Subject: Robotic lawn mower with charging dock

Hello,

We sell garden machines through our own dealers. We need a robotic lawn mower with a charging dock for family gardens. It works unattended inside a boundary wire and goes home to charge by itself. We plan 30,000 a year. It is a middle-priced product, so cost matters, but it must last outdoors.

The mower should stay within 700 x 520 x 310 mm and 12.5 kg, because owners carry it. The dock may cover 850 x 560 mm. The cut is at least 250 mm wide. The owner sets its height without tools, from 20 mm or lower to 50 mm or higher, and reads it from outside. On one side the cut must come within 50 mm of the mower's widest point, so that little is left along borders.

We want 0.4 m/s, slopes of 30 per cent, 50 minutes of mowing on a charge and a recharge within 3 hours. The system is rated 25.6 V, with 250 W of motor power, and IP24. It lives in sun and rain, works from 5 to 40 °C, and now and then drives off a kerb.

It must meet the safety standard for robotic mowers, EN 50636-2-107. It stops when bumped, lifted or tipped, or when its stop control is pressed. The blade stands still within 2 seconds. Feet and fingers must be kept from it.

Two things are fixed. Our mains box delivers 32 V DC at 2 A on a sealed two-pole plug, and our boundary wire ends in a two-pole plug of 5.08 mm pitch. Dealers do the repairs with ordinary tools.

We have assembly lines, a tool room and a moulding hall. Our regular suppliers cover castings, machined and pressed metal, sheet work, wire, rubber, wood, coatings, motors and electronics.

Kind regards

The designer's answer:

**What the garden asks of the machine**

I size everything at the 12.5 kg limit.
- Slope: 30 per cent takes 123 N x 0.287 = 35 N, and grass drag at a tenth of the weight adds 12 N. On a 102 mm wheel radius that is 47 x 0.102 / 2 = 2.4 N m per wheel.
- Kerb: five times the weight on one wheel, 613 N.
- Blade: most of the 250 W belongs here, so it gets 200 W at the shaft, and each wheel motor draws about 25 W.

**1. The blade sits to the right**

Two driven rear wheels steer, and one castor carries the nose. This needs no steering gear.

A centred 250 mm blade could leave a 50 mm strip only on a body 175 mm to each side. Behind 71 mm of wheel and disc, 104 mm remains per side, and a gear motor is 110 mm long. So I move a 280 mm blade 60 mm to the right. It reaches 200 mm from the middle, but the grating under it is open only to 190 mm. The wheel disc reaches 236 mm, which leaves 46 mm.

The price is a blade only about 16 mm inside the right skirt. A 2 mm steel grating with 9 mm gaps closes that side from below. A child's finger fits through and meets the blade 5 mm above, so the gaps must narrow; how much grass then still rises has to be tested. On the left the blade is some 135 mm inside, behind a broad skid.

**2. The deck floats**

A deck fixed to the chassis would lift the drive wheels off the ground on a root. Mine hangs on two parallel links, 100 mm long and 60 mm apart, so the blade stays level.

A finger 40 mm along the upper link rests on a screw under the hood. The deck weighs about 2.4 kg and a spring carries a third, so the screw sees 16 N x 100 / 40 = 40 N, which adds little to the drag of its lock nut. From 15 to 60 mm of cut the finger moves 18 mm, or 14.4 turns of 1.25 mm pitch. A rack resting on the deck turns a dial on the left flank.

**3. The blade drives and brakes directly**

A brushless motor turns it at 3,500 rpm with 0.55 N m. The blade is 2 mm hardened 42CrMo4 with an inertia near 0.001 kg m². Stopping in 2 s needs 0.001 x 367 / 2 = 0.18 N m, so the motor can brake it electrically. A sintered steel core in the hub joins shaft and blade, so no plastic lies in that joint.

**4. One more gear stage at each wheel**

A 36 mm planetary gear motor gives 1.5 N m at 110 rpm. Straight on the wheel, that falls short of 2.4 N m. An 18 to 46 tooth spur stage gives 3.4 N m after losses, at 43 rpm, and lifts the motor 40 mm above the axle.

- Teeth: at the 7 N m peak the 28.75 mm pitch radius carries 243 N. 243 / (13 x 1.25 x 0.4) = 37 MPa, which acetal, yielding near 65 MPa, takes for short peaks; its life at the rated 3.4 N m, or 18 MPa, is to be tested. The pinion is sintered steel.
- Axle: the wheel's middle overhangs the outer bearing by 35 mm. The weakest section is at the gear's flats, 9 mm across: 613 x 35 x 22.8 / 28.8 / 131 mm³ = 130 MPa, where stainless 303 yields at 190 MPa.
- Bearings: the outer one, a 6001, sees 613 x 63.8 / 28.8 = 1,360 N against a static rating near 2,360 N. The inner one, a 608, sees 613 x 35 / 28.8 = 745 N against 1,370 N.

**5. How it notices trouble**

- Bump: the shell stands on four rubber mounts and shifts 5 mm fore and aft, which moves a magnet past a Hall sensor. Ribs take harder hits from the front.
- Lift: the castor's stem drops 11 mm when the nose rises. The rest needs a tilt sensor on the main board, whose small parts are not drawn.
- Stop: a large button works two switches. One breaks the relay coils directly, and the controller reads the other.

**6. Meeting the dock blind**

A bare head staked into the lawn would be smaller. But the slots in the nose leave each pin only 3.5 mm downward and 4.5 mm upward, and a lawn settles more than that. So a plate carries all three wheels at one height.

Ribs funnel the castor to 0.7 mm a side, and bent rod rails catch a crooked approach. Each 6 mm pin meets a leaf 30 mm wide and bends it back 6 mm. With a 44 mm lever and 0.4 mm of stainless 301, the stress is 3 x 185,000 x 0.4 x 6 / (2 x 44²) = 344 MPa against a yield near 1,000 MPa for spring-hard strip, and the force about 6 N. A chock stops the castor before the leaves are overbent.

**7. Dry electronics, low battery**

Eight lithium iron phosphate cells give 25.6 V and 3 Ah. The pack stands just ahead of the axle, where it loads the drive wheels. Pack and main board share a tub with a foam-sealed lid and a membrane vent.

Four cables leave through slit grommets in open notches of the rim, so no plug is threaded through a hole. Outside they fall first, so water drips off. Leads to deck and console have slack loops. The sensor board in the nose is potted.

**8. Making 30,000 a year**

| Family | Material and process | What it asks of the shape |
|---|---|---|
| Chassis, lid, deck, skid, drive wheels | PP-GF30, moulded | even walls, draft, rounded roots |
| Skirt, dock plate | PP, moulded | slides only at side openings |
| Hood, surround, console, dock cover | ASA for sunlight, moulded | bosses along the pull |
| Gear cases, motor plates, links, hinge arms | PA6-GF30, moulded | bearing seats stay square |
| Blade, guard, contacts | steel, stamped | constant thickness |
| Drive pinions, hub core | steel, sintered | straight walls along the press |
| Pins, castor stem | steel, cold headed | collars and rolled grooves |
| Drive axles | stainless, turned and milled | both bearing seats from one chucking |
| Rails | mild steel rod, bent and powder coated | one bend radius, 12 mm |
| Seals | foam, die cut | flat |

Bought: motors, battery pack, bearings, shaft seals, rubber mounts, switches, connectors, magnets and standard fasteners.

**Assembly**

1. Build both drive units and screw them to the chassis from outside.
2. Fit pack, castor, main board, cables, contacts and sensor tray.
3. Fit the height screw, then hang the finished deck on its links.
4. Plug in the safety switch and close the lid.
5. Set the shell on its mounts, then add hood, console and keypad.
6. Slide on the wheels, and fit rings and discs.
7. Park the mower on its dock, which is built separately, and test the pair.

**Service**

- The blade comes off with two screws from below.
- A wheel needs its disc and one ring removed. A drive unit then has four screws, but its plug lies inside the tub, so shell and lid come off too.
- The pack needs shell and lid off, which is dealer's work. I accept that for a tub without a hatch.

**Check against the brief**

| Target | Verdict |
|---|---|
| 700 x 520 x 310 mm | met: about 635 x 472 x 279 mm |
| 12.5 kg | met by estimate: 11 kg |
| Dock 850 x 560 mm | met: about 760 x 506 mm |
| Cut 250 mm wide, 20 to 50 mm high | height met: 15 to 60 mm; width to be tested with the changed grating: 270 mm if grass rises through all of it, 228 mm if none does |
| Height set without tools, read outside | reading met by the dial; setting by hand to be tested: a new M8 lock nut may drag up to 6 N m, much for a 54 mm knob, and must then give way to a freer one |
| Uncut strip 50 mm | to be tested with the changed grating: 46 mm, on the right, if grass rises through its outermost gap |
| 0.4 m/s | met: 0.46 m/s |
| 30 per cent slope | torque met, 3.4 against 2.4 N m; grip on wet grass and hold at standstill to be tested |
| 50 minutes | to be tested: 77 Wh allows 92 W on average |
| Recharge in 3 h | to be tested: 3 Ah / 1.5 A = 2 h, plus the tail |
| 25.6 V, 250 W | voltage met; power open: the shafts give 200 + 2 x 17 = 234 W, and the motors draw 12 A x 25.6 V = 307 W. The buyer must say which of these the 250 W means, and the motors must follow |
| IP24, 5 to 40 °C | to be tested; charging is allowed from 0 to 45 °C |
| Kerb | drive axle and bearings hold an upright blow by calculation; sideways blows, castor and mouldings to be tested |
| Stop when bumped | not met from the side, where knocks do not shift the shell; from front and rear to be tested |
| Stop when lifted, tipped or pressed; blade still in 2 s; feet and fingers kept off; EN 50636-2-107 | not met for fingers at the grating; the rest to be tested |
| Repairs with ordinary tools | met for exchanging whole units: screws, rings, clips and plugs; bearings and gears inside them are pressed or glued on |
| Mains box and wire plug | wire plug met: two-pole 5.08 mm terminal; the dock charges at 1.5 A of the box's 2 A, but the buyer must name the type of its sealed plug before the mating half is chosen |
| Stays inside the wire, goes home by itself | to be tested: the sensor board's two pickup coils are planned, not drawn |
| Lasts in sun and rain | not shown: skirt, dock plate and wheels need a UV-stabilised PP and the height dial a UV-stabilised acetal, then a weathering test |
| Middle price | not costed |

Trade-offs I accept, except the last two:
- At the 15 mm setting the guard's screw heads clear the ground by only 5 mm, so that setting suits level lawns.
- At 60 mm the deck can rise only 4 mm more.
- The shell shifts only fore and aft. A sideways knock during a turn on the spot must show in the motor current, which is no sure stop. The guides of its front pegs must let the nose swing sideways too, past a second Hall sensor, and the skirt's right side must move outward to clear the raised deck, for which the wheels' width leaves room.
- There is no friction brake. Shorted windings only slow a roll, so gear friction alone must hold 35 x 0.102 / 2 = 1.8 N m per wheel on a 30 per cent slope, which needs a test. If the mower creeps, each gear motor needs a slim spring-applied brake, which costs money and another place for the main board's middle post: the motors' plugs lie only 38 mm apart.

The model below still has the old grating, the old skirt and shell guides, and no brake. I won't release it before the first two are changed, nor before the slope test has settled the third.

design.py (build123d, millimetres) builds the pieces and their assembly, and ends with product, the parts list, where each made piece names the folder of its shop programs. Part 1 of 4:

FILE: design.py
"""Robotic lawn mower on its charging dock. X points to the tail, Z up; the origin lies on the floor under the rear axle."""

import functools
import math
from bisect import bisect
from itertools import accumulate

from build123d import *


WALL = 3  # shell, frame and dock
THIN = 2.2  # small mouldings
RIB = 2.0
COVE, ROOT_COVE = 1.6, 1.2  # inside corners between walls, and at the roots of ribs and bosses
DRAFT = 0.8
SEAM_GAP = 0.6
EDGE_LEAN = 3  # of a steep edge along which the halves of a mould shut on each other
BOSS_D, PILOT_D, CLEAR_D = 8.6, 3.4, 4.6  # for 4.2 tapping screws
SMALL_BOSS_D, SMALL_PILOT_D, SMALL_CLEAR_D = 6.4, 2.3, 3.2  # for 2.9 tapping screws
WELL_D = 15  # foot of a screw well
SEAT_GRIP = 0.09  # a moulded seat is so much smaller than the bearing or bush that is pressed in
RING_GRIP = 0.01  # of a bearing's inner ring on a k6 seat
MAGNET_SEAT_D = 6.2  # for a glued magnet 6 x 3
BOARD_T = 1.6

# ---- Wheels and drives; along an axle, sizes count from the chassis side of the motor plate
GROUND = 14  # top of the dock's ribs
WHEEL_R, TREAD_R, RIM_R, DISC_R = 102, 97.5, 94.5, 78
AXLE_Z = GROUND + WHEEL_R
WHEEL_Y, WHEEL_W = 165, 62  # inner face, width
LUGS, LUG_PHASE = 14, 0
SPOKES = 14
DISC_CROWN, DISC_POCKETS = 9, 3
DISC_GATE_X = DISC_R + 0.1
DRIVE_Y = 134
GEAR_MODULE, PINION_TEETH, GEAR_TEETH = 1.25, 18, 46
GEAR_CENTRES = GEAR_MODULE * (PINION_TEETH + GEAR_TEETH) / 2
PINION_AT, PINION_W, GEAR_AT, GEAR_W = 6, 14, 6.5, 13
PINION_PLAY = 0.025  # a side, on the gearhead's shaft: the flat drives it, and retaining compound keeps it on
PLATE_T, CASE_ROOF = 3, 26
CASE = [(-35.5, -35, 9), (35.5, -35, 9), (35.5, 62, 14), (-35.5, 62, 14)]
CASE_SCREWS = [(-30, -24), (30, -24), (-30, 42), (30, 42)]
CASE_POST_W, CASE_POST_END = 8.4, -15  # the posts inside the tub that take these screws
GASKET, GASKET_GAP, GASKET_T = [(-26, -22, 14), (26, -22, 14), (26, 62, 14), (-26, 62, 14)], 1, 1.5  # foam, squeezed by a third
MOTOR_D, MOTOR_L, MOTOR_SCREW_CIRCLE = 36, 110.5, 28  # planetary gear motor with encoder
INNER_BEARING_AT, OUTER_BEARING_AT, SEAL_AT = -5.3, 23, 34  # 608, 6001, seal 12 x 22 x 7
AXLE_D, AXLE_FLATS, COLLAR_AT, HUB_AT, HUB_END, AXLE_END = 12, 9, 21, 44, 76, 81
END_FLOAT = 0.3  # of the axle between its bearings
JOURNAL_D, JOURNAL_END, COLLAR_D, AXLE_CHAMFER = 8, INNER_BEARING_AT + 7 + END_FLOAT, 15, 0.5
AXLE_GROOVE = (HUB_END + 0.5, 1.3, 11.5)  # start, width and diameter for a ring DIN 471 12 x 1
SEAT_PLAY, GEAR_GRIP = 0.16, 0.18  # on the axle and its flats: the wheel slides on, the gear is pressed on
ANVIL_D = 16  # lets an anvil through the motor plate to the inner ring of bearing 608

# ---- Shell. Each rib gives the corners (x, y, z) of one side's profile from the hem up; the skin rounds them off
BODY_RIBS = [
    [(-523, 0, 50), (-521, 0, 82), (-520, 0, 92), (-519, 0, 104), (-518, 0, 122), (-515, 0, 172), (-505, 0, 212), (-484, 0, 268)],
    [(-523, 46, 50), (-521, 46, 82), (-520, 46, 92), (-519, 46, 104), (-518, 46, 122), (-515, 45, 172), (-505, 44, 212), (-484, 40, 268)],
    [(-519, 92, 50), (-517, 92, 82), (-516, 92, 92), (-515, 91, 104), (-514, 91, 122), (-510, 89, 170), (-499, 86, 212), (-478, 76, 268)],
    [(-505, 133, 50), (-503, 132, 82), (-502, 131, 92), (-501, 130, 102), (-500, 129, 118), (-495, 124, 168), (-487, 120, 212), (-468, 105, 268)],
    [(-469, 164, 50), (-468, 162, 82), (-468, 161, 91), (-467, 160, 100), (-466, 159, 115), (-462, 154, 166), (-458, 149, 211), (-445, 130, 268)],
    [(-421, 186, 50), (-420, 184, 82), (-420, 183, 90), (-420, 182, 97), (-419, 179, 112), (-417, 173, 165), (-415, 166, 210), (-410, 145, 268)],
    [(-366, 209, 50), (-365, 207, 82), (-365, 206, 90), (-365, 201, 95), (-363, 187, 109), (-362, 182, 165), (-360, 171, 212), (-360, 145, 268)],
    [(-300, 217, 50), (-300, 215, 84), (-300, 214, 92), (-300, 207, 98), (-300, 187, 115), (-300, 183, 170), (-300, 168, 215), (-300, 135, 268)],
    [(-230, 218, 50), (-230, 216, 85), (-230, 215, 93), (-230, 207, 101), (-232, 180, 125), (-234, 177, 176), (-234, 160, 222), (-234, 120, 268)],
    [(-170, 209, 50), (-170, 207, 86), (-170, 206, 94), (-171, 200, 104), (-184, 175, 136), (-186, 172, 183), (-186, 153, 229), (-186, 112, 268)],
    [(-131, 200, 50), (-130, 199, 88), (-130, 198, 97), (-134, 194, 107), (-158, 174, 148), (-160, 170, 190), (-158, 148, 233), (-158, 108, 268)],
    [(-112, 200, 50), (-117, 197, 128), (-125, 196, 134), (-128, 190, 138), (-143, 173, 165), (-143, 167, 199), (-140, 145, 236), (-140, 106, 268)],
    [(-90, 200, 50), (-104, 196, 174), (-111, 195, 181), (-113, 187, 184), (-122, 170, 196), (-122, 161, 215), (-118, 141, 242), (-118, 104, 268)],
    [(-60, 200, 50), (-69, 194, 214), (-73, 193, 222), (-74, 184, 224), (-80, 163, 229), (-82, 148, 237), (-82, 128, 252), (-82, 100, 268)],
    [(-20, 200, 50), (-21, 193, 234), (-22, 192, 243), (-22, 182, 244), (-25, 145, 244), (-27, 120, 248), (-28, 100, 257), (-30, 80, 268)],
    [(27, 200, 50), (26, 193, 232), (27, 192, 241), (26, 182, 241), (22, 140, 241), (18, 105, 247), (15, 78, 257), (10, 58, 268)],
    [(70, 202, 50), (58, 195, 220), (56, 194, 229), (52, 183, 231), (44, 138, 236), (38, 98, 243), (32, 68, 256), (24, 48, 268)],
    [(74, 172, 50), (63, 168, 217), (62, 167, 226), (57, 162, 230), (53, 128, 234), (50, 90, 242), (44, 58, 255), (32, 38, 268)],
    [(90, 138, 50), (80, 132, 195), (78, 130, 212), (73, 124, 222), (66, 104, 231), (60, 76, 240), (53, 46, 254), (38, 28, 268)],
    [(109, 75, 50), (102, 72, 185), (99, 70, 205), (93, 66, 217), (84, 57, 228), (74, 44, 239), (62, 26, 253), (42, 14, 268)],
    [(114, 30, 50), (107, 29, 185), (104, 28, 205), (98, 26, 217), (89, 23, 228), (78, 18, 239), (65, 11, 253), (44, 6, 268)],
    [(114, 0, 50), (107, 0, 185), (104, 0, 205), (98, 0, 217), (89, 0, 228), (78, 0, 239), (65, 0, 253), (44, 0, 268)],
]
# Sections of hood and console: x, crown height, then (y, z) of the ridge's edge, the ridge's foot, two corners of the cheek, and its lower edge
TOP_ROWS = [
    (-520, 218, (84, 215), (88, 207), (90, 204), (92, 200), (93, 194)),
    (-497, 226, (88, 223), (94, 216), (98, 214), (102, 209), (104, 196)),
    (-484, 231, (90, 227), (97, 221), (108, 218), (117, 215), (123, 198)),
    (-462, 238, (89, 234), (97, 228), (120, 222), (138, 217), (146, 199)),
    (-425, 249, (89, 242), (97, 236), (128, 229), (154, 222), (163, 200)),
    (-362, 263, (91, 254), (98, 248), (133, 240), (162, 229), (172, 201)),
    (-288, 273, (96, 265), (101, 259), (133, 250), (158, 239), (169, 204)),
    (-232, 279, (101, 268), (105, 262), (132, 254), (153, 243), (163, 209)),
    (-190, 282, (110, 266), (114, 261), (133, 254), (148, 244), (157, 214)),
    (-153, 284, (130, 255), (133, 250), (140, 245), (146, 238), (153, 218)),
    (-126, 285, (147, 236), (149, 232), (153, 227), (157, 220), (162, 208)),
    (-98, 285, (143, 243), (149, 234), (152, 229), (155, 224), (159, 215)),
    (-56, 285, (123, 256), (131, 247), (134, 242), (137, 238), (140, 232)),
    (-17, 283, (99, 262), (106, 254), (109, 250), (112, 246), (115, 241)),
    (12, 281, (76, 266), (83, 258), (86, 254), (89, 250), (92, 244)),
    (36, 277, (50, 268), (60, 258), (63, 254), (66, 250), (69, 244)),
    (58, 266, (28, 262), (38, 252), (41, 248), (44, 244), (47, 238)),
    (80, 238, (16, 236), (22, 230), (25, 227), (28, 224), (31, 219)),
]
CROWN_SHAPE = ((0.3, 0.0), (0.72, 0.3))  # corners of the crown, as shares of its half width and of its drop
# Seams in side view: corners (x, z, radius)
HEM = [(-545, 71, 0), (-481, 71, 8), (-468, 85, 10), (-440, 84, 200), (-355, 77, 900), (-222, 74, 900), (-125, 70, 300), (135, 70, 0)]
SKIRT_SEAM = [(-545, 227, 0), (-433, 109, 20), (-290, 152, 900), (-190, 188, 700), (-85, 237, 200), (10, 257, 200), (52, 255, 60), (135, 214, 0)]
HOOD_SEAM = [(-545, 205, 0), (-300, 211, 1000), (-215, 219, 1000), (-131, 233, 5), (-104, 186, 0)]
ARCH_R, ARCH_Y = 111, 160
CONSOLE_SEAM_X, CONSOLE_SEAM_R, CONSOLE_GAP = -73, 500, 1.6
# Openings in the flanges under the seams: corners (x, y, radius) of one side
SKIRT_WINDOW = [(-503, 14, 4), (-500, 36, 4), (-476, 38, 4), (-476, 62, 4), (-494, 68, 4), (-478, 116, 30), (-440, 150, 60), (-385, 166, 60), (-346, 166, 4), (-342, 140, 4), (-318, 140, 4), (-314, 166, 4), (-232, 160, 4),
                (-226, 140, 4), (-206, 140, 3), (-204.5, 162, 3), (-172, 160, 3), (-170, 126, 4), (-122, 126, 6), (-116, 86, 6), (-38, 78, 5), (-38, 52, 3), (-56, 52, 3), (-56, 28, 3), (-36, 26, 3)]
SURROUND_WINDOW = [(-424, 112, 8), (-424, 146, 6), (-384, 156, 60), (-348, 156, 4), (-344, 138, 4), (-316, 138, 4), (-312, 156, 4), (-210, 147, 200), (-180, 145, 3), (-176, 123, 4), (-90, 123, 0)]
SURROUND_SCREWS = [(-486, 50, 182), (-330, 152, 156), (-162, 137, 215)]  # x, y and height of the joint
PANEL = [(128, 104, 8), (137, 116, 8), (111, 163, 22), (40, 174, 500)]  # nose panel, one side: (y, z, radius)
PANEL_BEAD_W, PANEL_BEAD_H = 6, 1.6
CONTACT_SLOT = [(56, 126, 2), (100, 126, 2), (94, 141, 2), (56, 141, 2)]
GRILLE_X, GRILLE_Z, GRILLE_R, GRILLE_LEAN, GRILLE_HALF = -506, 206, 540, 33, 86
GRILLE_RIBS, GRILLE_PITCH = 4, 5
HOOD_LINES = [-192, -162, -134, -108]  # fine grooves across the hood
HOOD_LINE_HALF, HOOD_LINE_DEPTH = 96, 0.4
CHEEK_SEAM, CHEEK_SEAM_W = [(-540, 98, 0), (-400, 99.5, 2000), (-290, 103, 1500), (-205, 110, 130), (-150, 137, 100), (-120, 160, 0)], 1  # groove between the hood's ridge and its cheeks
SCOOP_X, SCOOP_Z, SCOOP_SLOPE, SCOOP_HALF, SCOOP_SIDE, SCOOP_END = -452, 239, 7.5, 51, 20, -342
GRIP_X, GRIP_HALF, GRIP_H, GRIP_HOOK_Y = -367, 74, 15, 34
BADGE_X, BADGE_R, BADGE_T, BADGE_RIM_W, BADGE_RIM_T = -406, 32, 3.8, 3, 1.8
HINGE_X, HINGE_Z, HINGE_Y, HINGE_PIN_D, HINGE_W, HINGE_T = -45, 273, 40, 4.4, 8, 4.4
HINGE_SWEEP_R, HINGE_SCREWS_X, HINGE_SCREW_Y, HINGE_FOOT_Z = 33, (-100, -88), 46, 271.5
HOOD_OPEN, HOOD_BRACE_X = 55, -200
STAY_ENDS = [(-432, -70, 208.5), (HOOD_BRACE_X, -HINGE_SCREW_Y, 267)]  # of the cord that stops the open hood, on surround and hood
STAY_D, STAY_EYE_T, STAY_LOOP = 2, 2.2, [(-386, -72, 149.5), (-274, -66, 149.5)]  # the low corners of its slack, which is taken up with the hood open
CATCH = (-455, 0, 210)  # magnets that hold the hood shut
KEYPAD = [(-30, 25, 4), (17, 48, 5), (37, 24, 6)]
KEYPAD_FLOOR, KEYPAD_TOP, KEYPAD_R = 276, 286.5, 260
KEYS = [(-23, 0), (-6, -27), (-6, 27), (31, 0)]
KEY_SEAMS, KEY_SEAM_W, KEY_SEAM_DEPTH = [((-32, 13), (-14, 10)), ((-4, 41), (3, 24)), ((38, 27), (22, 19))], 1.4, 0.6  # grooves between the keys, one side
BUTTON = [(-16, 15, 5), (19, 33, 6), (25, 21, 5)]
BUTTON_X, BUTTON_TOP, BUTTON_R, BUTTON_TRAVEL = 3, 293, 150, 2.5
STEM_END, GUIDE_TOP_Z, SPRING_SEAT, PLUNGERS = 257, 285, 288, [(12, -17), (12, 17)]  # a long guide, and a switch under each wing
BUTTON_STEM_D, BUTTON_PLAY, BUTTON_TAPER, BUTTON_GUIDE_D = 7.9, 0.25, 0.55, 12  # stem and guide have the same taper
KEY_HOLE_D, KEY_BARB_D = 4, 4.7  # barbs on its plungers hold the keypad, so it pulls off to free the console's screws
STOP_HEIGHT, STOP_STROKE, STOP_PUSH = 9.1, 2.1, 1.8  # of a stop switch: its plunger's top, all its stroke
DRAIN, DRAIN_D = (20, 0), 3.2  # leads rain from under the button through the board and the rear peg
CONSOLE_SCREWS = [(-22, 15), (11, 38)]
CONSOLE_JOINT_Z = 264
CONSOLE_TAIL_X, CONSOLE_TAIL_R = 73, 60  # its rear edge ends in a land, flush with the skirt
RAIN_X, RAIN_Y, RAIN_Z = -48, 8, 284.5
LCD_X, LCD_Z, LCD_TILT, LCD_L, LCD_W, LCD_SINK = 50, 269, 28, 18, 30, 4
DISPLAY_Z, DISPLAY_BOARD = 260, (-38, 37, 32)  # front, rear, half width
DISPLAY_SCREWS, DISPLAY_HOLE_D = [(-16, 27), (29, 25)], 8
DIAL_X, DIAL_Z, DIAL_Y, DIAL_D, BEZEL_D = -179, 165, 170, 35, 49
BEZEL_Y, RACK_Y, RACK_T = 163, 141, 4  # bezel floor, outer face of the rack, both left of the middle
DIAL_TEETH, DIAL_MODULE, DIAL_TICK = 18, 1, 5  # a tick for every 5 mm of cut
DIAL_GATE_R, GUIDE_HOLE_D, GUIDE_EDGE_X = 6, 15, 11  # the pinion's gate turns free in the hole of the rack's guide
RACK_BACK, RACK_TOP, RACK_GROOVE_X, TOE_Y = -17, 24, -14, 92
BEZEL_LUGS = [(-215, -150), (-142, -146)]
GUIDE_SCREWS = [(-21.5, -8), (3, -20)]  # from the dial's centre

# ---- Chassis
TUB = [(-70, 132.6, 14), (58, 132.6, 24)]
TUB_FLOOR, TUB_RIM, TUB_WALL, TUB_DRAFT, LID_TOP, LID_T = 58, 192, 2.6, 0.6, 216, 2.5
LID_SEAL_T, LID_SEAL_GAP, LID_SEAL_LAP = 3, 2, 0.8
LID_SCREWS = [(-50, 141), (53, 135), (66.5, 45), (-78.5, 40)]
LUG_FOOT, TIE_TOP, TIES = 174, 186, (-114, -62, 0, 62, 114)  # the ties join tub and frame
FRAME_FRONT, FRAME_REAR, FRAME_HALF = [(-496, 100, 8), (-446, 126, 30)], -86.5, 126
FRAME_WAIST = [(-128, -126, 10), (-160, -84, 20), (-240, -84, 20), (-290, -126, 20)]  # lets the rack's toe down to the deck
FRAME_Z, FRAME_FLOOR, FRAME_TOP, FRAME_RIB_TOP = 115.5, 119, 148, 128
FRAME_STEP = [(FRAME_REAR - 1.5, FRAME_Z, 0), (FRAME_REAR + 0.3, FRAME_TOP, 0), (FRAME_REAR + 1, FRAME_TOP, 0), (FRAME_REAR + 3.1, TIE_TOP, 0)]  # leaning ends of the frame's sides, and front of the ties
DECK_OPENING = [(-292, 6, 14), (-168, 6, 30), (-168, 114, 30), (-292, 114, 14)]
FRAME_RIBS = [((-395, -124), (-395, 124)), ((-300, -124), (-300, 124)), ((-160, -84), (-160, 124)), ((-395, -40), (FRAME_REAR - 1, -40)), ((-160, 62), (FRAME_REAR - 1, 62))]
DECK_STOPS = [(-310, 30), (-150, 60)]
MOUNTS = [(-452, 96, 160), (-99, 105, 180)]  # x, y, foot of the shell's rubber mounts
MOUNT_D, MOUNT_H, SHELL_SHIFT = 15, 30, 5
FRONT_PEG, REAR_PEG = (-479, 22, 152), (22, 0, 216.5)  # guides of the shell: x, y, lower end
PEG_D, PEG_PLAY, PEG_WASHER_D = 12, 0.5, 15
BUFFER_X, BUFFER_YS, BUFFER_TOP = -508.4, (-14, 0, 14), 146  # ribs that take a hard bump from the skirt
BUMP_MAGNET = (-436, -20, 173)
BATTERY_X, BATTERY_T, BATTERY_W, BATTERY_H = -47, 30, 216, 76
BATTERY_Z, BATTERY_SCREWS, BATTERY_SCREW_Z, STRAP_HALF = TUB_FLOOR + WALL, [(-23.5, -70), (-23.5, 70)], 76, 80
PAD_W, PAD_T, PAD_GAP = 25, 3, 2  # foam under the strap, squeezed by a third
MAIN_Z, MAIN_BOARD = 179, [(-35, 128, 3), (-35, 116, 3), (-17, 116, 3), (-17, -116, 3), (-35, -116, 3), (-35, -128, 3), (39, -128, 6), (52, -115, 6), (52, 115, 6), (39, 128, 6)]  # underside; the pack lifts out in front of it
MAIN_WALL_SCREWS, MAIN_POSTS, MAIN_POST_D = [(-30, 122.6), (30, 122.6)], [(9, 0), (42, 60)], 14
MAIN_SCREWS = [*MAIN_WALL_SCREWS, *MAIN_POSTS]
SWITCH_AT, VENT_AT = (-50, -62), (30, 70)
HANDLE, HANDLE_HALF, HANDLE_T, HANDLE_CAP = (84, 98, 84, 104), 62, 2.4, 4  # under the tail: front, rear, foot, shoulder
HANDLE_RAMP = [(HANDLE[0], HANDLE[3], 0), (72, TIE_TOP, 0)]  # upper edge of its cheeks
MAIN_PLUGS = {"pack": (-12, 34, 90, "XT30-M"), "switch": (-12, 50, 90, "XT30-F"), "blade": (-12, 74, 90, "MR30"), "halls": (-13, 93, -90, "XH5"), "thermistor": (-13, 21, -90, "XH2"),
              "sensors": (-13, -82, -90, "XH8"), "console": (-13, -18, -90, "XH8"), "left": (-13, -48, -90, "XH6"), "right": (-13, 6, -90, "XH6")}
CABLE_Z, TUB_CABLES = 183.6, {"blade": 7, "halls": 6, "sensors": 6, "console": 6}  # each lies in an open notch of the tub's rim, before its plug; diameters
NOTCH_FLOOR, NOTCH_W, NOTCH_DRAFT = 176, 14, 4
SENSOR_Z, SENSOR_BOARD = 161.5, (-447.5, -412, 63)
TRAY_Z, TRAY_TOP, TRAY_WALL, RESIN_TOP = 157, 171, 1.6, 170  # the board is potted in this tray
SENSOR_SCREWS = [(-441, 71), (-417, 71)]
SENSOR_LEADS = {"main": (-418, -36, 6), "left": (-442, -58, 2.5), "right": (-442, 58, 2.5)}  # soldered in: x, y, diameter
DISPLAY_PLUG, RAIN_PAD, LCD_PAD = (-34, 0, -90, "XH8"), (-34, 19), (33, 9.5)
PLUG_SIZES = {"XT30-M": (13.4, 22, 5.2), "XT30-F": (13.4, 22, 5.2), "MR30": (15.5, 22, 5.2), **{f"XH{ways}": (2.4 + 2.5 * ways, 11.5, 6.1) for ways in (2, 5, 6, 8)}}  # side entry, mated
POWER_PINS = {"XT30-M": (2, 5, 1.9, 8.6), "XT30-F": (2, 5, 1.9, 9), "MR30": (3, 3.5, 1.9, 9.1)}  # count, pitch, drill, and the row's offset from the plug's middle
CONTACT_X, CONTACT_Y, CONTACT_Z, CONTACT_T, CONTACT_W, CONTACT_SCREW_X, CONTACT_TOP = -498, 74, 133, 0.4, 30, -486, 140
CONTACT_BEND_R, CONTACT_HEEL, CONTACT_FOOT, CONTACT_PIP = 2, 6, 89, (-4, 10, 2.4)  # the pip (x, y from the screw, diameter) keeps it from turning
CONTACT_STROKE, CONTACT_WIRE_X = 6, -456  # docked, the pin has pressed the leaf back so far; the wire's hole in the frame

# ---- Castor
CASTOR_X, CASTOR_TRAIL, CASTOR_R, CASTOR_W, CASTOR_DROP = -458, 16, 34, 30, 11
STEM_D, STEM_FOOT, FORK_TOP, WELL_FOOT, WELL_TOP, STEM_TOP = 10, 86, 104, 107, 146, 165
WELL_RIBS, WELL_RIB_TOP = [((-494, 0), (-395, 0)), ((CASTOR_X, -55), (CASTOR_X, 55))], 140
FORK_HALF, FORK_T = 18.4, 3.4  # middle and thickness of a cheek at the axle

# ---- Cutting deck; its own sizes count from the blade's axis and the underside of its tips
CUT_LOW, CUT_HIGH, CUT_SET, DECK_FLOAT = 15, 60, 25, 4
BLADE_X, BLADE_Y, BLADE_Z = -225, 60, GROUND + CUT_SET
BLADE_R, BLADE_W, BLADE_T, BLADE_RISE, BLADE_CRANK, BLADE_SCREW_X = 140, 50, 2, 9, 25, 24
BLADE_CRANK_X, BLADE_POINT_X, BLADE_BEND_R, BLADE_BEVEL, BLADE_LAND, BLADE_PILOT_D, BLADE_PARK = 62, 100, 4, 25, 0.2, 14, 50
BELL_R, BELL_CHAMFER, DECK_HEM, DECK_TOP, DECK_WALL, DECK_COVE = 149, 19, -5, 29, 3.4, 2.4
SKID = [(-236, -122, 12), (-216, -202, 60), (-105, -220, 300), (35, -189, 300), (108, -154, 10), (70, -60, 0), (-100, -20, 0), (-172, -80, 10), (-184, -122, 10)]
WING = [(-212, -130, 8), (-196, -172, 30), (-105, -196, 200), (45, -172, 120), (92, -140, 20), (60, -40, 0), (-90, -20, 0), (-164, -84, 10), (-177, -130, 14)]
SKID_BOSSES, SKID_BOSS_D, SKID_TOP = [(-179, -181), (-148, -104), (62, -154)], 27, 5
GUARD = [(112, 88, 8), (128, 66, 5), (143, 76, 5), (100, 129, 8), (81, 129, 10), (28, BELL_R, BELL_R)]  # steel grating under the blade's right side, one half
GUARD_T, GUARD_BAR, GUARD_GAP, GUARD_GAPS, GUARD_RIM_R = 2, 5, 9, 3, 143  # no finger passes its gaps
GUARD_SCREW_R, GUARD_SCREW_ANGLES, GUARD_CLEAR_D = 152, (30, 52, 128, 150), 3.8
CUP_R, CUP_TOP, CUP_SCREW_R, CUP_SCREW_ANGLES, CUP_MOUTH_D = 34, 121, 42, (0, 105, 255), 46  # the mouth passes the motor's plugs and its air
DECK_VENTS, DECK_VENT_R, HUB_R, HUB_VANES = 6, 30.2, 36, 12  # the hub's vanes draw air down past the motor
HUB_CORE, HUB_CORE_T, HUB_PILOT_H = (62, 19), 9, 2.5  # the steel that joins blade and shaft
MOTOR_SLEEVE_D, MOTOR_SLEEVE_FLANGE = 6, (9, 0.8)  # the motor's screws clamp steel sleeves, not the deck
BLADE_MOTOR_D, BLADE_MOTOR_L, BLADE_MOTOR_SCREW_CIRCLE, BLADE_SHAFT_L = 57, 76, 40, 20
LINK_L, LINK_X, LINK_ZS, LINK_HALF, LINK_BORE, EAR_Y = 100, -375, (155, 215), 27.6, 6, 29.7
LINK_EYES, LINK_PIN_D = [(0, 0), (LINK_L, 0)], LINK_BORE - 0.06
PIN_HEAD_Y, PIN_CLIP_Y, PIN_HOOK_Y, PIN_END_Y = -31.7, 31.8, 38.5, 42.5  # from the links' middle
FINGER_X, FINGER_DROP, FINGER_T, FINGER_REACH = 40, 4.4, 4.2, 45  # the upper link's finger that rests on the height knob
KNOB_X, KNOB_Y, KNOB_R, KNOB_T, KNOB_PITCH = LINK_X + FINGER_X, -2, 27, 4.5, 1.25  # M8
NUT_KEEPER = (KNOB_X + 10.8, KNOB_Y)  # a screw and washer that keep the nut in its tower

# ---- Dock
PLATE_TOP, PLATE_EDGE = 11.5, 4
PLATE_ROWS = [(-620, 222, 198, 27), (-490, 249, 198, 25), (-60, 253, 228, 12), (160, 253, 228, 12)]  # x, half width, and y and height of the side bank's crest
PLATE_FLAT_Y, PLATE_RAMP_X, PLATE_END = 100, 30, [(-640, 270, 0), (112, 270, 0), (136, 130, 400)]
PLATE_GROOVES, TRACK_RIBS = range(-392, -30, 59), range(-45, 112, 15)
TRACK_Y = (112, 247)
PLATE_RIBS_X, PLATE_RIBS_Y = (-480, -363, -265, -67, 22), (-196, -125, 0, 125, 196)  # underneath
PLATE_SPRUE = (PLATE_RIBS_X[2], 0)
STAKE_HOLES = [(-442, 102), (42, 45)]
HUMP_X, HUMP_Y, HUMP_L, HUMP_W, HUMP_H = -160, 70, 170, 44, 6
VALLEY, VALLEY_H = [(-490, 15.7), (-420, 15.7), (-345, 48)], 7.5  # one of the ribs that funnel the castor to the middle
CHOCK_X, CHOCK_H = -475, 20  # stops the castor before the contacts are overbent
RUNWAY_HALF, RUNWAY_RAMP = 12, (-130, -70)  # the castor runs as high as the wheels do
HEAD = [(238, -6, 0), (141, 169, 50), (0, 204, 380)]  # one side: (y, z, radius)
HEAD_FACE = [(-8, -556, 6), (17, -587, 12), (52, -607, 19), (95, -619, 25), (145, -624, 32), (210, -621, 40)]  # z, x in the middle, sweep back at y = 220
HEAD_BACK = [(-596, 215, 0), (-574, 105, 400), (-540, PLATE_TOP + 2, 85), (-490, 3, 0)]
HEAD_FRONT_X, HEAD_WALL, HEAD_RIM = -625, 2.4, 2.8
TUNNEL = [(99, 17, 5), (50, 119, 16)]
COVER_SCREW_Y, COVER_SCREW_Z, COVER_JOINT_X = 53, 146, -608
DOCK_PIN_D, DOCK_PIN_SEAT, DOCK_PIN_NUT, DOCK_SLEEVE_L = 6, -581, -597, 70
PIN_RIBS, PIN_RIB_X = [(81, 83, 90, 200), (58, 110, 124, 126), (66, 110, 140, 142)], -595  # round a pin's nut: (y, y, z, z), and their edge
DOCK_PIN_THREAD = (4, 0.7, -23, -17.4)  # M4: diameter, pitch, start and end from the seat
DOCK_BOARD_X, DOCK_BOARD_Z, DOCK_BOARD_SIZE, DOCK_BOARD_HOLES = -597, 160, (-40, 40, 22), [(-20, 0), (20, 0)]
DOCK_PLUGS = {"lead": (-34, 8, -90, "XH2"), "loop": (28, -16, 0, "XH2")}  # on the board
DOCK_PIN_PAD = (37, -6)
LEAD_OUT, LOOP_PLUG, LOOP_LEAN = (-546, 234, 2.5), (-600, 31, 51), 39
LEAD_D, CORD_CLIP, CORD_CLIP_REACH = 5, (-565, 166, 33), 9  # the tip of the boss that holds the lead
RAIL_D, RAIL_BEND_R, SOCKET_D, SOCKET_DEPTH, SOCKET_BORE = 8, 12, 16, 22, 8.4
SOCKET_SLOT = 10  # the upper socket's bore is so long toward the lower one, which locates the rail
RAIL_THREAD, RAIL_TAP_HOLE = (4, 9), (3.3, 12.5)  # M4 in the lower end: diameter and depth of each
RAIL_SOCKETS = [(-572, 190, 100), (-443, 221, 37)]
RAIL_PATH = [(-572, 190, 112), (-567, 192, 138), (-356, 196, 139), (-367, 223, 139), (-431, 221, 138), (-443, 221, 48)]


# ================================================================ Drawing aids
SIDE_VIEW = Plane.XZ  # sketches in (x, z); its normal points to -Y
FRONT_VIEW = Plane.YZ  # sketches in (y, z); its normal points to +X
LOW = (Align.CENTER, Align.CENTER, Align.MIN)
CUT = Mode.SUBTRACT


def slope(degrees):
    return math.tan(math.radians(degrees))


def polar(radius, degrees):
    return radius * math.cos(math.radians(degrees)), radius * math.sin(math.radians(degrees))


def pairs(places):
    """Each place (x, y, ...) with its twin across the middle plane."""
    return [(x, side * y, *rest) for x, y, *rest in places for side in ((-1, 1) if y else (1,))]


def whole(half):
    """A plan outline from the corners of one side."""
    return [*half, *[(x, -y, r) for x, y, r in half[::-1] if y]]


def arch(half):
    """An outline in front view from the corners of one side."""
    return [*half, *[(-y, z, r) for y, z, r in half[::-1] if y]]


def oblong(x0, x1, y0, y1, radius=0):
    return [(x0, y0, radius), (x1, y0, radius), (x1, y1, radius), (x0, y1, radius)]


def outline(corners, grow=0.0):
    """A wire through corners (x, y, radius), with every side moved outward by grow."""
    if sum(a[0] * b[1] - a[1] * b[0] for a, b in zip(corners, [*corners[1:], corners[0]])) < 0:
        corners = corners[::-1]
    points, stops = [Vector(c[0], c[1]) for c in corners], []
    for k, point in enumerate(points):
        come, go = (point - points[k - 1]).normalized(), (points[(k + 1) % len(points)] - point).normalized()
        turn = math.atan2(come.cross(go).Z, come.dot(go))
        out = Vector(come.Y + go.Y, -come.X - go.X).normalized()
        point += out * (grow / math.cos(turn / 2))
        if corners[k][2] and abs(turn) > 1e-3:
            radius = max(corners[k][2] + (grow if turn > 0 else -grow), 0.4)
            reach, sag = radius * abs(math.tan(turn / 2)), math.copysign(radius / math.cos(turn / 2) - radius, turn)
            stops.append((point - come * reach, point - out * sag, point + go * reach))
        else:
            stops.append((point,))
    arcs = [Edge.make_three_point_arc(*stop) if len(stop) == 3 else None for stop in stops]
    lines = [Edge.make_line(a[-1], b[0]) for a, b in zip(stops, [*stops[1:], stops[0]])]
    return Wire([edge for pair in zip(arcs, lines) for edge in pair if edge])


def prism(corners, start, end, draft=0.0, grow=0.0, on=Plane.XY):
    """An outline drawn from start to end along the plane's normal; draft narrows it toward the end."""
    first = on.offset(start) * outline(corners, grow)
    if not draft:
        return Solid.extrude(Face(first), on.z_dir * (end - start))
    return Solid.make_loft([first, on.offset(end) * outline(corners, grow - abs(end - start) * slope(draft))], ruled=True)


def peg(place, d, start, end, draft=DRAFT, on=Plane.XY):
    """A round pin, d across at start; draft narrows it toward the end."""
    foot = Plane(on.from_local_coords((place[0], place[1], start)), on.x_dir, on.z_dir * math.copysign(1, end - start))
    length = abs(end - start)
    return Solid.make_cone(d / 2, d / 2 - length * slope(draft), length, foot) if draft else Solid.make_cylinder(d / 2, length, foot)


def pad(corners, start, end, mode=Mode.ADD, draft=DRAFT, grow=0.0, on=Plane.XY):
    add(prism(corners, start, end, draft, grow, on), mode=mode)


def bosses(places, d, root, tip, draft=DRAFT, on=Plane.XY):
    """Bosses that are d across at the tip."""
    add([peg(place, d, tip, root, -draft, on) for place in places])


def holes(places, d, mouth, floor, draft=0.0, on=Plane.XY):
    add([peg(place, d, mouth, floor, draft, on) for place in places], mode=CUT)


def ribs(lines, root, tip, t=RIB, draft=0.6, on=Plane.XY):
    """Ribs along lines ((x, y), (x, y)), t thick at the tip."""
    solids = []
    for a, b in lines:
        a, b = Vector(a), Vector(b)
        side = Vector(a.Y - b.Y, b.X - a.X).normalized() * (t / 2)
        solids.append(prism([(p.X, p.Y, 0) for p in (a - side, b - side, b + side, a + side)], tip, root, -draft, on=on))
    add(solids)


def spun(profile, mode=Mode.ADD):
    """Revolves corners (radius, z) or (radius, z, corner radius) about Z."""
    revolve(Face(SIDE_VIEW * outline([(*corner, 0)[:3] for corner in profile])), Axis.Z, mode=mode)


def inside_corners(part):
    """The edges along which two faces meet in a sharp inside corner."""
    seen, corners = {}, ShapeList()
    for face in part.faces():
        for edge in face.edges():
            normal = face.normal_at(edge @ 0.5)
            if edge in seen and seen[edge].cross(normal).dot(edge % 0.5) > 0.5:
                corners.append(edge)
            seen[edge] = normal
    return corners


def at_height(edges, low, high=None):
    """Those edges whose middle lies at a height, or between two."""
    return edges.filter_by(lambda edge: low - 0.01 < (edge @ 0.5).Z < (low if high is None else high) + 0.01)


def rounded(solid, radius, end):
    """A solid whose edges at its low (0) or high (-1) end are rounded."""
    return solid.fillet(radius, solid.edges().group_by(Axis.Z)[end])


def hexagon(across, x=0.0, y=0.0):
    return [(x + u, y + v, 0) for u, v in (polar(across / math.sqrt(3), 60 * k) for k in range(6))]


def nut_pocket(across, place, floor, mouth):
    add(prism(hexagon(across + 0.05, *place), floor, mouth), mode=CUT)


def slot(place, length, width):
    return oblong(place[0] - length / 2, place[0] + length / 2, place[1] - width / 2, place[1] + width / 2, width / 2 - 0.05)


def d_shaft(start, end, grow=0.0, draft=0.0):
    """An 8 mm motor shaft with its flat, 7 across."""
    return peg((0, 0), 8 + 2 * grow, start, end, draft) & prism(oblong(-5, 3 + grow, -5, 5), start, end, draft)


def flatted(d, across, start, end, draft=0.0):
    """A round with two flats; draft narrows it toward the end."""
    return peg((0, 0), d, start, end, draft) & prism(oblong(-across / 2, across / 2, -d, d), start, end, draft)


def gear_face(module, teeth, backlash):
    """Involute teeth, 20 degrees; the first lies on X."""
    pitch = module * teeth / 2
    base, root, tip = pitch * math.cos(math.radians(20)), pitch - 1.25 * module, pitch + module
    involute = lambda r: math.tan(math.acos(base / r)) - math.acos(base / r)
    half = lambda r: math.degrees((math.pi * module / 2 - backlash) / (2 * pitch) + involute(pitch) - involute(max(r, base)))
    low, step, edges = max(base, root), 360 / teeth, []
    for k in range(teeth):
        at = lambda r, side: polar(r, k * step + side * half(r))
        for side in (-1, 1):
            edges.append(Edge.make_three_point_arc(at(low, side), at((low + tip) / 2, side), at(tip, side)))
            if root < low:
                edges.append(Edge.make_line(at(root, side), at(low, side)))
        edges.append(Edge.make_line(at(tip, -1), at(tip, 1)))
        edges.append(Edge.make_line(at(root, 1), polar(root, (k + 1) * step - half(root))))
    return Face(Wire(edges))


# ================================================================ Skins
def eased(points, rounds):
    """Cuts the corners of a line of points."""
    points = [Vector(p) for p in points]
    for _ in range(rounds):
        cuts = [a + (b - a) * t for a, b in zip(points, points[1:]) for t in (0.25, 0.75)]
        points = [points[0], *cuts[1:-1], points[-1]]
    return points


def even(net, count):
    """Rows at even steps along a net whose corners are rounded off."""
    fine = list(zip(*(eased(line, 5) for line in zip(*net))))
    run = [0, *accumulate(sum((q - p).length for p, q in zip(a, b)) for a, b in zip(fine, fine[1:]))]
    rows = []
    for k in range(count):
        s = run[-1] * k / (count - 1)
        i = min(bisect(run, s), len(run) - 1)
        rows.append([p + (q - p) * ((s - run[i - 1]) / (run[i] - run[i - 1])) for p, q in zip(fine[i - 1], fine[i])])
    return rows


def sunk(net, wall, along):
    """The net moved inward by wall; its first and last rows stay flat across the direction along."""
    heading = lambda a, b, c: sum(((q - p).normalized() for p, q in ((a, b), (b, c)) if p is not q), Vector())
    rows = []
    for i, row in enumerate(net):
        before, after, new = net[max(i - 1, 0)], net[min(i + 1, len(net) - 1)], []
        for j, p in enumerate(row):
            way = heading(row[max(j - 1, 0)], p, row[min(j + 1, len(row) - 1)]).cross(heading(before[j], p, after[j])).normalized() * wall
            if abs(p.Y) < 1e-6:
                way.Y = 0
            new.append(p + way - along * way.dot(along) * (i in (0, len(net) - 1)))
        rows.append(new)
    return rows


def curve(points):
    spans = len(points) - 3
    return Edge.make_bspline(points, [0] * 3 + list(range(spans + 1)) + [spans] * 3, 3)


def flipped(points):
    return [Vector(p.X, -p.Y, p.Z) for p in points[::-1]]


@functools.cache
def body_skin(wall=0.0):
    """The form that skirt and surround are cut from, or the room wall further in."""
    rings = sunk([eased(ring, 1) for ring in even(list(zip(*BODY_RIBS)), 44)], wall, Vector(0, 0, 1))
    return Solid.make_loft([Wire([curve(ring), curve(flipped(ring))]) for ring in rings])


@functools.cache
def top_skin(wall=0.0):
    """The form that hood and console are cut from, or the room wall further in."""
    net = []
    for x, crown, ridge, *cheek in TOP_ROWS:
        side = [(x, y, z) for y, z in (*[(ridge[0] * u, crown + (ridge[1] - crown) * v) for u, v in CROWN_SHAPE], ridge, *cheek)]
        net.append([*side[::-1], *[(x, -y, z) for x, y, z in side]])
    sections = []
    for row in sunk(even(net, 56), -wall, Vector(1, 0, 0)):
        lines = [Edge.make_line(row[a], row[b]) for a, b in ((3, 4), (9, 10), (13, 0))]
        sections.append(Wire([curve(row[:4]), lines[0], curve(row[4:10]), lines[1], curve(row[10:]), lines[2]]))
    return Solid.make_loft(sections)


def under(seam, lift=0.0):
    """All that lies under a seam, raised by lift."""
    return prism([*seam, (seam[-1][0], -40, 0), (seam[0][0], -40, 0)], -300, 300, grow=lift, on=SIDE_VIEW)


# ================================================================ Shell
SADDLES = [side * HINGE_Y + k * (HINGE_T / 2 + 1.6) for side in (-1, 1) for k in (-1, 1)]


def wheel_arches(grow=0.0):
    top, reach = AXLE_Z + ARCH_R, lambda z: ARCH_R + 2 + (AXLE_Z - z) * slope(EDGE_LEAN)
    opening = [(-ARCH_R - 20, 40, 0), (-ARCH_R - 20, 70, 0), (-reach(70), 70, 8), (-reach(top), top, ARCH_R), (reach(top) + 5, top, ARCH_R), (reach(40) + 5, 40, 0)]
    tunnel = prism(opening, -280, 280, grow=grow, on=SIDE_VIEW)
    return tunnel - prism(oblong(-200, 200, -ARCH_Y, ARCH_Y), top + 9, 0, EDGE_LEAN, -grow)


def nose_panel(grow=0.0):
    return prism(arch(PANEL), -540, -470, grow=grow, on=FRONT_VIEW)


def contact_slots(front, back):
    return [prism([(side * y, z, r) for y, z, r in CONTACT_SLOT], front, back, on=FRONT_VIEW) for side in (-1, 1)]


def wells(places, d, top, wall=THIN):
    """Cups that hang from a flange, d across at the foot (x, y, z): their outsides and their hollows."""
    return ([peg(place, d, place[2], top, -DRAFT) for place in places],
            [peg(place, d - 2 * wall, place[2] + WALL, top + 9, -DRAFT) for place in places])


def make_skirt():
    mount = [(x, y, z + MOUNT_H) for x, y, z in pairs(MOUNTS[1:])]
    mount_cups, mount_hollows = wells(mount, MOUNT_D + 4, 270)
    peg_cups, peg_hollows = wells([REAR_PEG], PEG_D, 270)
    hanging = [*mount_cups, *peg_cups, *[peg(place, BOSS_D, DIAL_Z + 1, 240, -0.6) for place in BEZEL_LUGS]]
    with BuildPart() as skirt:
        add(body_skin())
        add(body_skin(-PANEL_BEAD_H) & (nose_panel() - nose_panel(-PANEL_BEAD_W)))  # bead round the nose panel
        add(under(SKIRT_SEAM), mode=Mode.INTERSECT)
        add(body_skin(WALL) & under(SKIRT_SEAM, -WALL).cut(*hanging), mode=CUT)
        add([under(HEM), wheel_arches(), *contact_slots(-540, -495)], mode=CUT)
        pad(whole(SKIRT_WINDOW), 90, 290, CUT, 0)
        holes([(DIAL_X, DIAL_Z)], BEZEL_D + 0.8, 200, 155, on=SIDE_VIEW)
        add([*mount_hollows, *peg_hollows], mode=CUT)
        holes([*mount, REAR_PEG], CLEAR_D, 200, 220)
        holes(BEZEL_LUGS, PILOT_D, DIAL_Z, DIAL_Z + 15, 0.5)
        holes(BEZEL_LUGS[1:], 4.6, 215, DIAL_Z + 17, 0.6)  # cores out the longer boss
        pillars = [peg(place, BOSS_D, place[2], 130, -DRAFT) for place in pairs(SURROUND_SCREWS)]
        pillars += [peg(place, SMALL_BOSS_D, CONSOLE_JOINT_Z, 240, -DRAFT) for place in pairs(CONSOLE_SCREWS)]
        for y in SADDLES:
            pillars.append(prism(oblong(HINGE_X - 6, HINGE_X + 6, y - 1.1, y + 1.1), HINGE_Z + 3, 235, -0.6))  # saddles of the hood's hinges
        add(Part(pillars) - under(SKIRT_SEAM, -1))
        for x, y, z in pairs(SURROUND_SCREWS):
            holes([(x, y)], PILOT_D, z, z - 20, 0.5)
        holes(pairs(CONSOLE_SCREWS), SMALL_PILOT_D, CONSOLE_JOINT_Z, 240)
        holes([(BUTTON_X, 0)], BUTTON_GUIDE_D + 1, 260, 245)  # room for the stop button's stem
        r = HINGE_PIN_D / 2 + 0.12
        pad([(HINGE_X - r, HINGE_Z - r, r - 0.01), (HINGE_X + r, HINGE_Z - r, r - 0.01), (HINGE_X + r + 0.2, HINGE_Z + 6, 0), (HINGE_X - r - 0.2, HINGE_Z + 6, 0)], -50, 50, CUT, 0, on=SIDE_VIEW)
    return skirt.part


def make_surround():
    mount = [(x, y, z + MOUNT_H) for x, y, z in pairs(MOUNTS[:1])]
    cups = [wells(pairs(SURROUND_SCREWS), WELL_D, 240), wells(mount, MOUNT_D + 4, 240)]
    x, y, z = BUMP_MAGNET
    with BuildPart() as surround:
        add(body_skin() & under(HOOD_SEAM))
        hanging = [*(cup for outsides, _ in cups for cup in outsides), peg((x, y), 10, z, 240, -DRAFT), *[peg(place, PEG_D, FRONT_PEG[2], 240, -DRAFT) for place in pairs([FRONT_PEG])]]
        room = (body_skin(WALL) & under(HOOD_SEAM, -WALL)).solid()
        under_flange = lambda edge: edge.bounding_box().min.Z > HOOD_SEAM[0][1] - 2 * WALL
        add(room.fillet(COVE, [edge for edge in room.edges() if under_flange(edge) and abs((edge @ 0.5).Y) > 1]).cut(*hanging), mode=CUT)
        fillet(inside_corners(surround.part).filter_by(under_flange), ROOT_COVE)
        add([under(SKIRT_SEAM, SEAM_GAP / 2).cut(*[peg(place, PEG_D + 4, 140, 200, 0) for place in pairs([FRONT_PEG])]), prism(whole(SURROUND_WINDOW), 150, 290)], mode=CUT)
        add([rounded(hollow, 1, 0) for _, hollows in cups for hollow in hollows], mode=CUT)
        holes([*pairs(SURROUND_SCREWS), *mount], CLEAR_D, 140, 240)
        holes(pairs([FRONT_PEG]), PILOT_D, FRONT_PEG[2], FRONT_PEG[2] + 13, 0.5)
        holes(pairs([FRONT_PEG]), PEG_D - 5.6, FRONT_PEG[2] + 16, 240, -DRAFT)
        holes([(x, y)], MAGNET_SEAT_D, z, z + 3)  # seat of the magnet that signals a bump
        holes([(x, y)], 5.6, z + 5, 240, -DRAFT)
        bosses([CATCH], 10, CATCH[2] - 4, CATCH[2])  # seat of the catch's magnet
        holes([CATCH], MAGNET_SEAT_D, CATCH[2], CATCH[2] - 3)
        stay_z = STAY_ENDS[0][2]
        bosses(STAY_ENDS[:1], SMALL_BOSS_D, stay_z - 2, stay_z)
        bosses(STAY_ENDS[:1], SMALL_BOSS_D, stay_z - 2, stay_z - 11.5)
        holes(STAY_ENDS[:1], SMALL_PILOT_D, stay_z, stay_z - 9.5)
    return surround.part


def nose_face(sink=0.0):
    """All that lies behind the leaning face of the grille."""
    x = GRILLE_X + sink / math.cos(math.radians(GRILLE_LEAN)) + GRILLE_R
    return peg((x, 0), 2 * (GRILLE_R + 20 * slope(GRILLE_LEAN)), GRILLE_Z - 20, GRILLE_Z + 44, GRILLE_LEAN).fuse(prism(oblong(-440, 140, -250, 250), 180, 300))


def scoop_floor():
    return Plane((SCOOP_X, 0, SCOOP_Z), (1, 0, slope(SCOOP_SLOPE)), (-slope(SCOOP_SLOPE), 0, 1))


def scoop(grow=0.0):
    """The recess for badge and grip; its sides rise gently."""
    section = lambda x: FRONT_VIEW.offset(x) * outline(arch([(SCOOP_HALF, z := SCOOP_Z + (x - SCOOP_X) * slope(SCOOP_SLOPE), 0), (SCOOP_HALF + 44, z + 44 * slope(SCOOP_SIDE), 0), (SCOOP_HALF + 45, z + 50, 0)]), grow)
    pocket = Solid.make_loft([section(SCOOP_X - 14), section(SCOOP_END + 2 + grow)], ruled=True)
    return pocket & prism([(SCOOP_X - 12, SCOOP_Z + 8, 0), (SCOOP_X + 10, SCOOP_Z - 3, 0), (SCOOP_END - 1, SCOOP_Z, 0), (SCOOP_END + 1, SCOOP_Z + 60, 0)], -120, 120, grow=grow, on=SIDE_VIEW)


def console_zone(grow=0.0):
    return peg((CONSOLE_SEAM_X + CONSOLE_SEAM_R, 0), 2 * (CONSOLE_SEAM_R + grow), 200, 320, 0)

def make_hood():
    hinge_screws = pairs([(x, HINGE_SCREW_Y) for x in HINGE_SCREWS_X])
    with BuildPart() as hood:
        add((top_skin() & nose_face()) - scoop())
        for k in range(GRILLE_RIBS):  # grille
            z = GRILLE_Z + 0.4 + k * GRILLE_PITCH
            louvre = peg((GRILLE_X + GRILLE_R, 0), 2 * (GRILLE_R - (z - GRILLE_Z) * slope(GRILLE_LEAN) + 0.3), z - 1, z + 2.6, 8)
            add(louvre & prism(oblong(-520, -480, -GRILLE_HALF, GRILLE_HALF), z - 2, z + 4))
        pillars = [*[peg(place, SMALL_BOSS_D, HINGE_FOOT_Z, 290, -DRAFT) for place in hinge_screws], peg(CATCH, 10, CATCH[2], 250, -DRAFT), peg(STAY_ENDS[1], SMALL_BOSS_D, STAY_ENDS[1][2], 290, -DRAFT)]
        braces = [oblong(HOOD_BRACE_X, HINGE_SCREWS_X[1], side * HINGE_SCREW_Y - 0.8, side * HINGE_SCREW_Y + 0.8) for side in (-1, 1)] + [oblong(x - 0.8, x + 0.8, -HINGE_SCREW_Y, HINGE_SCREW_Y) for x in HINGE_SCREWS_X]
        pillars += [prism(brace, HINGE_Z + 0.6, 290, -0.6) for brace in braces]  # ribs that spread the hinges' load
        add((top_skin(WALL) & nose_face(WALL)).cut(scoop(WALL), *pillars), mode=CUT)
        add(console_zone(CONSOLE_GAP / 2), mode=CUT)
        add(under(SKIRT_SEAM, SEAM_GAP), mode=CUT)
        for front, rear in ((-540, -470), (-470, -90)):
            add((under(HOOD_SEAM, SEAM_GAP) & prism(oblong(front, rear, -250, 250), 150, 300)) - peg(CATCH, 14, CATCH[2] - 1, 230, 0), mode=CUT)
        lines = [peg((x + CONSOLE_SEAM_R, 0), 2 * CONSOLE_SEAM_R, 262, 295, 0) - peg((x + CONSOLE_SEAM_R, 0), 2 * CONSOLE_SEAM_R - 3, 262, 295, 0) for x in HOOD_LINES]
        add((Part(lines) & prism(oblong(-220, -80, -HOOD_LINE_HALF, HOOD_LINE_HALF), 260, 300)) - top_skin(HOOD_LINE_DEPTH), mode=CUT)
        seam = (prism(whole(CHEEK_SEAM), 195, 290, grow=CHEEK_SEAM_W) - prism(whole(CHEEK_SEAM), 195, 290)) & prism(oblong(-530, -128, -200, 200), 195, 290)
        add(seam - (top_skin(HOOD_LINE_DEPTH) & nose_face(HOOD_LINE_DEPTH)), mode=CUT)
        holes(hinge_screws, SMALL_PILOT_D, HINGE_FOOT_Z, HINGE_FOOT_Z + 6.8)
        holes(STAY_ENDS[1:], SMALL_PILOT_D, STAY_ENDS[1][2], STAY_ENDS[1][2] + 9.5)
        holes([CATCH], MAGNET_SEAT_D, CATCH[2], CATCH[2] + 3)
        holes([CATCH], 5, CATCH[2] + 2, 235, 0.6)
        for side in (-1, 1):  # slots for the grip's hooks
            pad(oblong(GRIP_X - 0.5, GRIP_X + 11.5, side * GRIP_HOOK_Y - 2, side * GRIP_HOOK_Y + 2), 235, 256, CUT, 0)
    return hood.part


def make_badge():
    with BuildPart() as badge:
        dome = BADGE_R - BADGE_RIM_W
        spun([(0, 0), (BADGE_R, 0), (BADGE_R - 0.2, BADGE_RIM_T, 0.8), (dome, BADGE_RIM_T), (dome - 0.2, BADGE_T - 0.6, 1), (dome / 3, BADGE_T, 400), (0, BADGE_T)])
    return badge.part


def make_grip():
    """Drawn on the scoop's floor: X runs up its slope from the grip's mouth."""
    length, wing = SCOOP_END - GRIP_X - 1, (GRIP_HALF - SCOOP_HALF) * slope(SCOOP_SIDE)
    with BuildPart() as grip:
        pad(arch([(SCOOP_HALF, 0.2, 0), (GRIP_HALF, wing + 0.2, 0), (GRIP_HALF - 0.5, wing + 2.4, 1), (0, GRIP_H + 2.5, 600)]), 0, length, draft=0.6, grow=0.1, on=FRONT_VIEW)
        pad(arch([(SCOOP_HALF - 1, 2, 2), (GRIP_HALF - 8, wing - 0.8, 0), (GRIP_HALF - 8.2, wing + 0.9, 0), (0, GRIP_H + 0.1, 560)]), -1, length - THIN, CUT, 0.6, on=FRONT_VIEW)
        fillet(inside_corners(grip.part), 0.8)
        pad([(-1, 2.5, 0), (8, GRIP_H - 4, 0), (9, GRIP_H + 9, 0), (-1, GRIP_H + 9, 0)], -90, 90, CUT, 0, on=SIDE_VIEW)  # the mouth leans back
        for side in (-1, 1):  # hooks
            hook = [(0, 1.2), (0, -7), (1.2, -7), (2.4, -WALL - 1.2), (2.4, -WALL - 0.1), (1.8, -WALL - 0.1), (1.8, 1.2)]
            pad([(side * (GRIP_HOOK_Y + y), z, 0) for y, z in hook], 0, 10, draft=0.6, on=FRONT_VIEW)
    return grip.part


def lcd_plane():
    return Plane((LCD_X, 0, LCD_Z), (1, 0, -slope(LCD_TILT)), (slope(LCD_TILT), 0, 1))


def make_console():
    screws = [(x, y, CONSOLE_JOINT_Z) for x, y in pairs(CONSOLE_SCREWS)]
    rain = pairs([(RAIN_X, RAIN_Y)])
    seat = prism(oblong(LCD_X - 10.5, LCD_X + 6, -LCD_W / 2, LCD_W / 2, 2), 252, 285, -1) & prism(oblong(-30, 30, -30, 30), -LCD_SINK, 20, on=lcd_plane())
    cups, hollows = wells(screws, 10.4, KEYPAD_FLOOR - 1, 1.8)
    with BuildPart() as console:
        add(top_skin() & console_zone(-CONSOLE_GAP / 2))
        pad(whole(KEYPAD), KEYPAD_FLOOR, 300, CUT, -1, 0.2)
        caps = [prism(oblong(HINGE_X - 4, HINGE_X + 4, y - 1, y + 1), HINGE_Z + 3.1, 290, -DRAFT) for y in SADDLES]  # shut the hinge saddles
        add(top_skin(WALL).cut(prism(whole(KEYPAD), KEYPAD_FLOOR - WALL, 300, -1, WALL), seat, *caps, *cups, *[peg(place, 9, RAIN_Z - 4, 290) for place in rain]), mode=CUT)
        add(under(SKIRT_SEAM, SEAM_GAP / 2), mode=CUT)
        add(prism(oblong(64, 90, -40, 40), 240, 254) - peg((CONSOLE_TAIL_X - CONSOLE_TAIL_R, 0), 2 * CONSOLE_TAIL_R, 244, 255, EDGE_LEAN), mode=CUT)
        bosses([(BUTTON_X, 0)], BUTTON_GUIDE_D, KEYPAD_FLOOR - 1, GUIDE_TOP_Z)  # guide of the stop button
        bosses([(BUTTON_X, 0)], BUTTON_GUIDE_D, KEYPAD_FLOOR - 1, STEM_END)
        bosses(pairs(DISPLAY_SCREWS), SMALL_BOSS_D, KEYPAD_FLOOR - 1, DISPLAY_Z + BOARD_T)  # the display board hangs on these
        holes(pairs(DISPLAY_SCREWS), SMALL_PILOT_D, DISPLAY_Z + BOARD_T, DISPLAY_Z + BOARD_T + 9.5)
        bosses(PLUNGERS, 8, KEYPAD_FLOOR - 1, KEYPAD_FLOOR + 4)  # keep rain from the switches
        bosses([DRAIN], SMALL_BOSS_D, KEYPAD_FLOOR - 1, DISPLAY_Z - 1)
        add(hollows, mode=CUT)
        holes([DRAIN], DRAIN_D, DISPLAY_Z - 1, KEYPAD_FLOOR, -0.6)
        holes([(BUTTON_X, 0)], BUTTON_STEM_D + BUTTON_PLAY, STEM_END, GUIDE_TOP_Z, -BUTTON_TAPER)
        holes(PLUNGERS, 4.6, 265, KEYPAD_FLOOR + 4)
        holes(KEYS, KEY_HOLE_D, 265, KEYPAD_FLOOR)
        holes([*screws, *rain], SMALL_CLEAR_D, 258, 295)
        holes(rain, 7, RAIN_Z, 295)
        pad(oblong(LCD_X - 8, LCD_X + 3.5, -LCD_W / 2 + 2.5, LCD_W / 2 - 2.5, 1.5), 255, 290, CUT, -1)  # display window
    return console.part


def crowned(top, radius, x):
    return Pos(x, 0, top - radius) * Rot(90, 0, 0) * Solid.make_sphere(radius)


def make_keypad():
    keypad_x = KEYPAD[0][0] + 15
    with BuildPart() as keypad:
        add(prism(whole(KEYPAD), KEYPAD_FLOOR, 295, 2) & crowned(KEYPAD_TOP, KEYPAD_R, keypad_x))
        with BuildPart(mode=Mode.PRIVATE) as seams:
            ribs([[(x, side * y) for x, y in seam] for seam in KEY_SEAMS for side in (-1, 1)], 295, KEYPAD_FLOOR - 1, KEY_SEAM_W)
        add(seams.part - (prism(whole(KEYPAD), KEYPAD_FLOOR - 1, 295, 2, -KEY_SEAM_DEPTH) & crowned(KEYPAD_TOP - KEY_SEAM_DEPTH, KEYPAD_R, keypad_x)), mode=CUT)
        inner_wall = prism(whole(BUTTON), KEYPAD_FLOOR - 1, 296, -1, 2.2)
        add((prism(whole(KEYPAD), KEYPAD_FLOOR - 1, 295, 2, -1.8) & crowned(KEYPAD_TOP - 2, KEYPAD_R, keypad_x)).cut(inner_wall, *[peg(key, 3.6, DISPLAY_Z, 295, -0.5) for key in KEYS]), mode=CUT)
        bosses(KEYS, 3.4, KEYPAD_FLOOR + 1, DISPLAY_Z + BOARD_T + 5.3, 0.5)  # plungers over the key switches
        add([peg(key, KEY_BARB_D, KEYPAD_FLOOR - WALL - 0.05, KEYPAD_FLOOR - WALL - 2.5, 16) for key in KEYS])
        pad(whole(BUTTON), KEYPAD_FLOOR - 1, 296, CUT, -1, 0.4)
    return keypad.part


def make_stop_button():
    foot = KEYPAD_FLOOR + BUTTON_TRAVEL
    with BuildPart() as button:
        add(prism(whole(BUTTON), foot, 300, 2) & crowned(BUTTON_TOP, BUTTON_R, BUTTON_X))
        fillet(button.faces().filter_by(GeomType.SPHERE).edges(), 2.5)
        inside = [peg((BUTTON_X, 0), BUTTON_STEM_D, STEM_END, 299, -BUTTON_TAPER)]
        inside += [peg(place, 3.8, DISPLAY_Z + BOARD_T + STOP_HEIGHT + BUTTON_TRAVEL - STOP_PUSH, 299, -BUTTON_TAPER) for place in PLUNGERS]
        inside += [prism(oblong(BUTTON_X - a, BUTTON_X + a, -b, b), SPRING_SEAT, 299) for a, b in ((8.5, 0.8), (0.8, 8.5))]  # the spring's seat
        add((prism(whole(BUTTON), foot - 1, 300, 2, -THIN) & crowned(BUTTON_TOP - THIN, BUTTON_R, BUTTON_X)).cut(*inside), mode=CUT)
        add([solid & prism(oblong(-50, 50, -50, 50), 250, foot) for solid in inside[:3]])
        fillet(inside_corners(button.part), 1)
        holes([(BUTTON_X, 0)], PILOT_D, STEM_END, BUTTON_TOP - THIN, 0.5)
    return button.part


def make_hinge_arm():
    """A gooseneck about Z; X and Y are the mower's X and Z, and the foot lies toward -X."""
    r, foot, sole = HINGE_SWEEP_R, HINGE_SCREWS_X[0] - HINGE_X - 5, HINGE_FOOT_Z - HINGE_Z
    with BuildPart() as arm:
        with BuildSketch(Plane.XY.offset(-HINGE_T / 2)):
            with BuildLine():
                CenterArc((0, 0), r, 186, 46)
                Line(polar(r, 232), (0, 0))
            trace(line_width=HINGE_W)
            with Locations(polar(r, 232)):
                Circle(HINGE_W / 2)
            Circle(4.5)
            with Locations((foot, sole)):
                Rectangle(HINGE_W / 2 - r - foot, 7, align=(Align.MIN, Align.MAX))
        extrude(amount=HINGE_T)
        Cylinder(HINGE_PIN_D / 2, HINGE_T + 6.4)
        reach = HINGE_SCREW_Y - HINGE_Y + 4.5
        for end in (-reach, reach):
            pad(oblong(foot, -r - 4, sole - WALL, sole), 0, end, draft=0.55, grow=0.06)
        holes([(x - HINGE_X, side * (HINGE_SCREW_Y - HINGE_Y)) for x in HINGE_SCREWS_X for side in (-1, 1)], SMALL_CLEAR_D, -sole - 1, -sole + 4, on=SIDE_VIEW)
    return arm.part
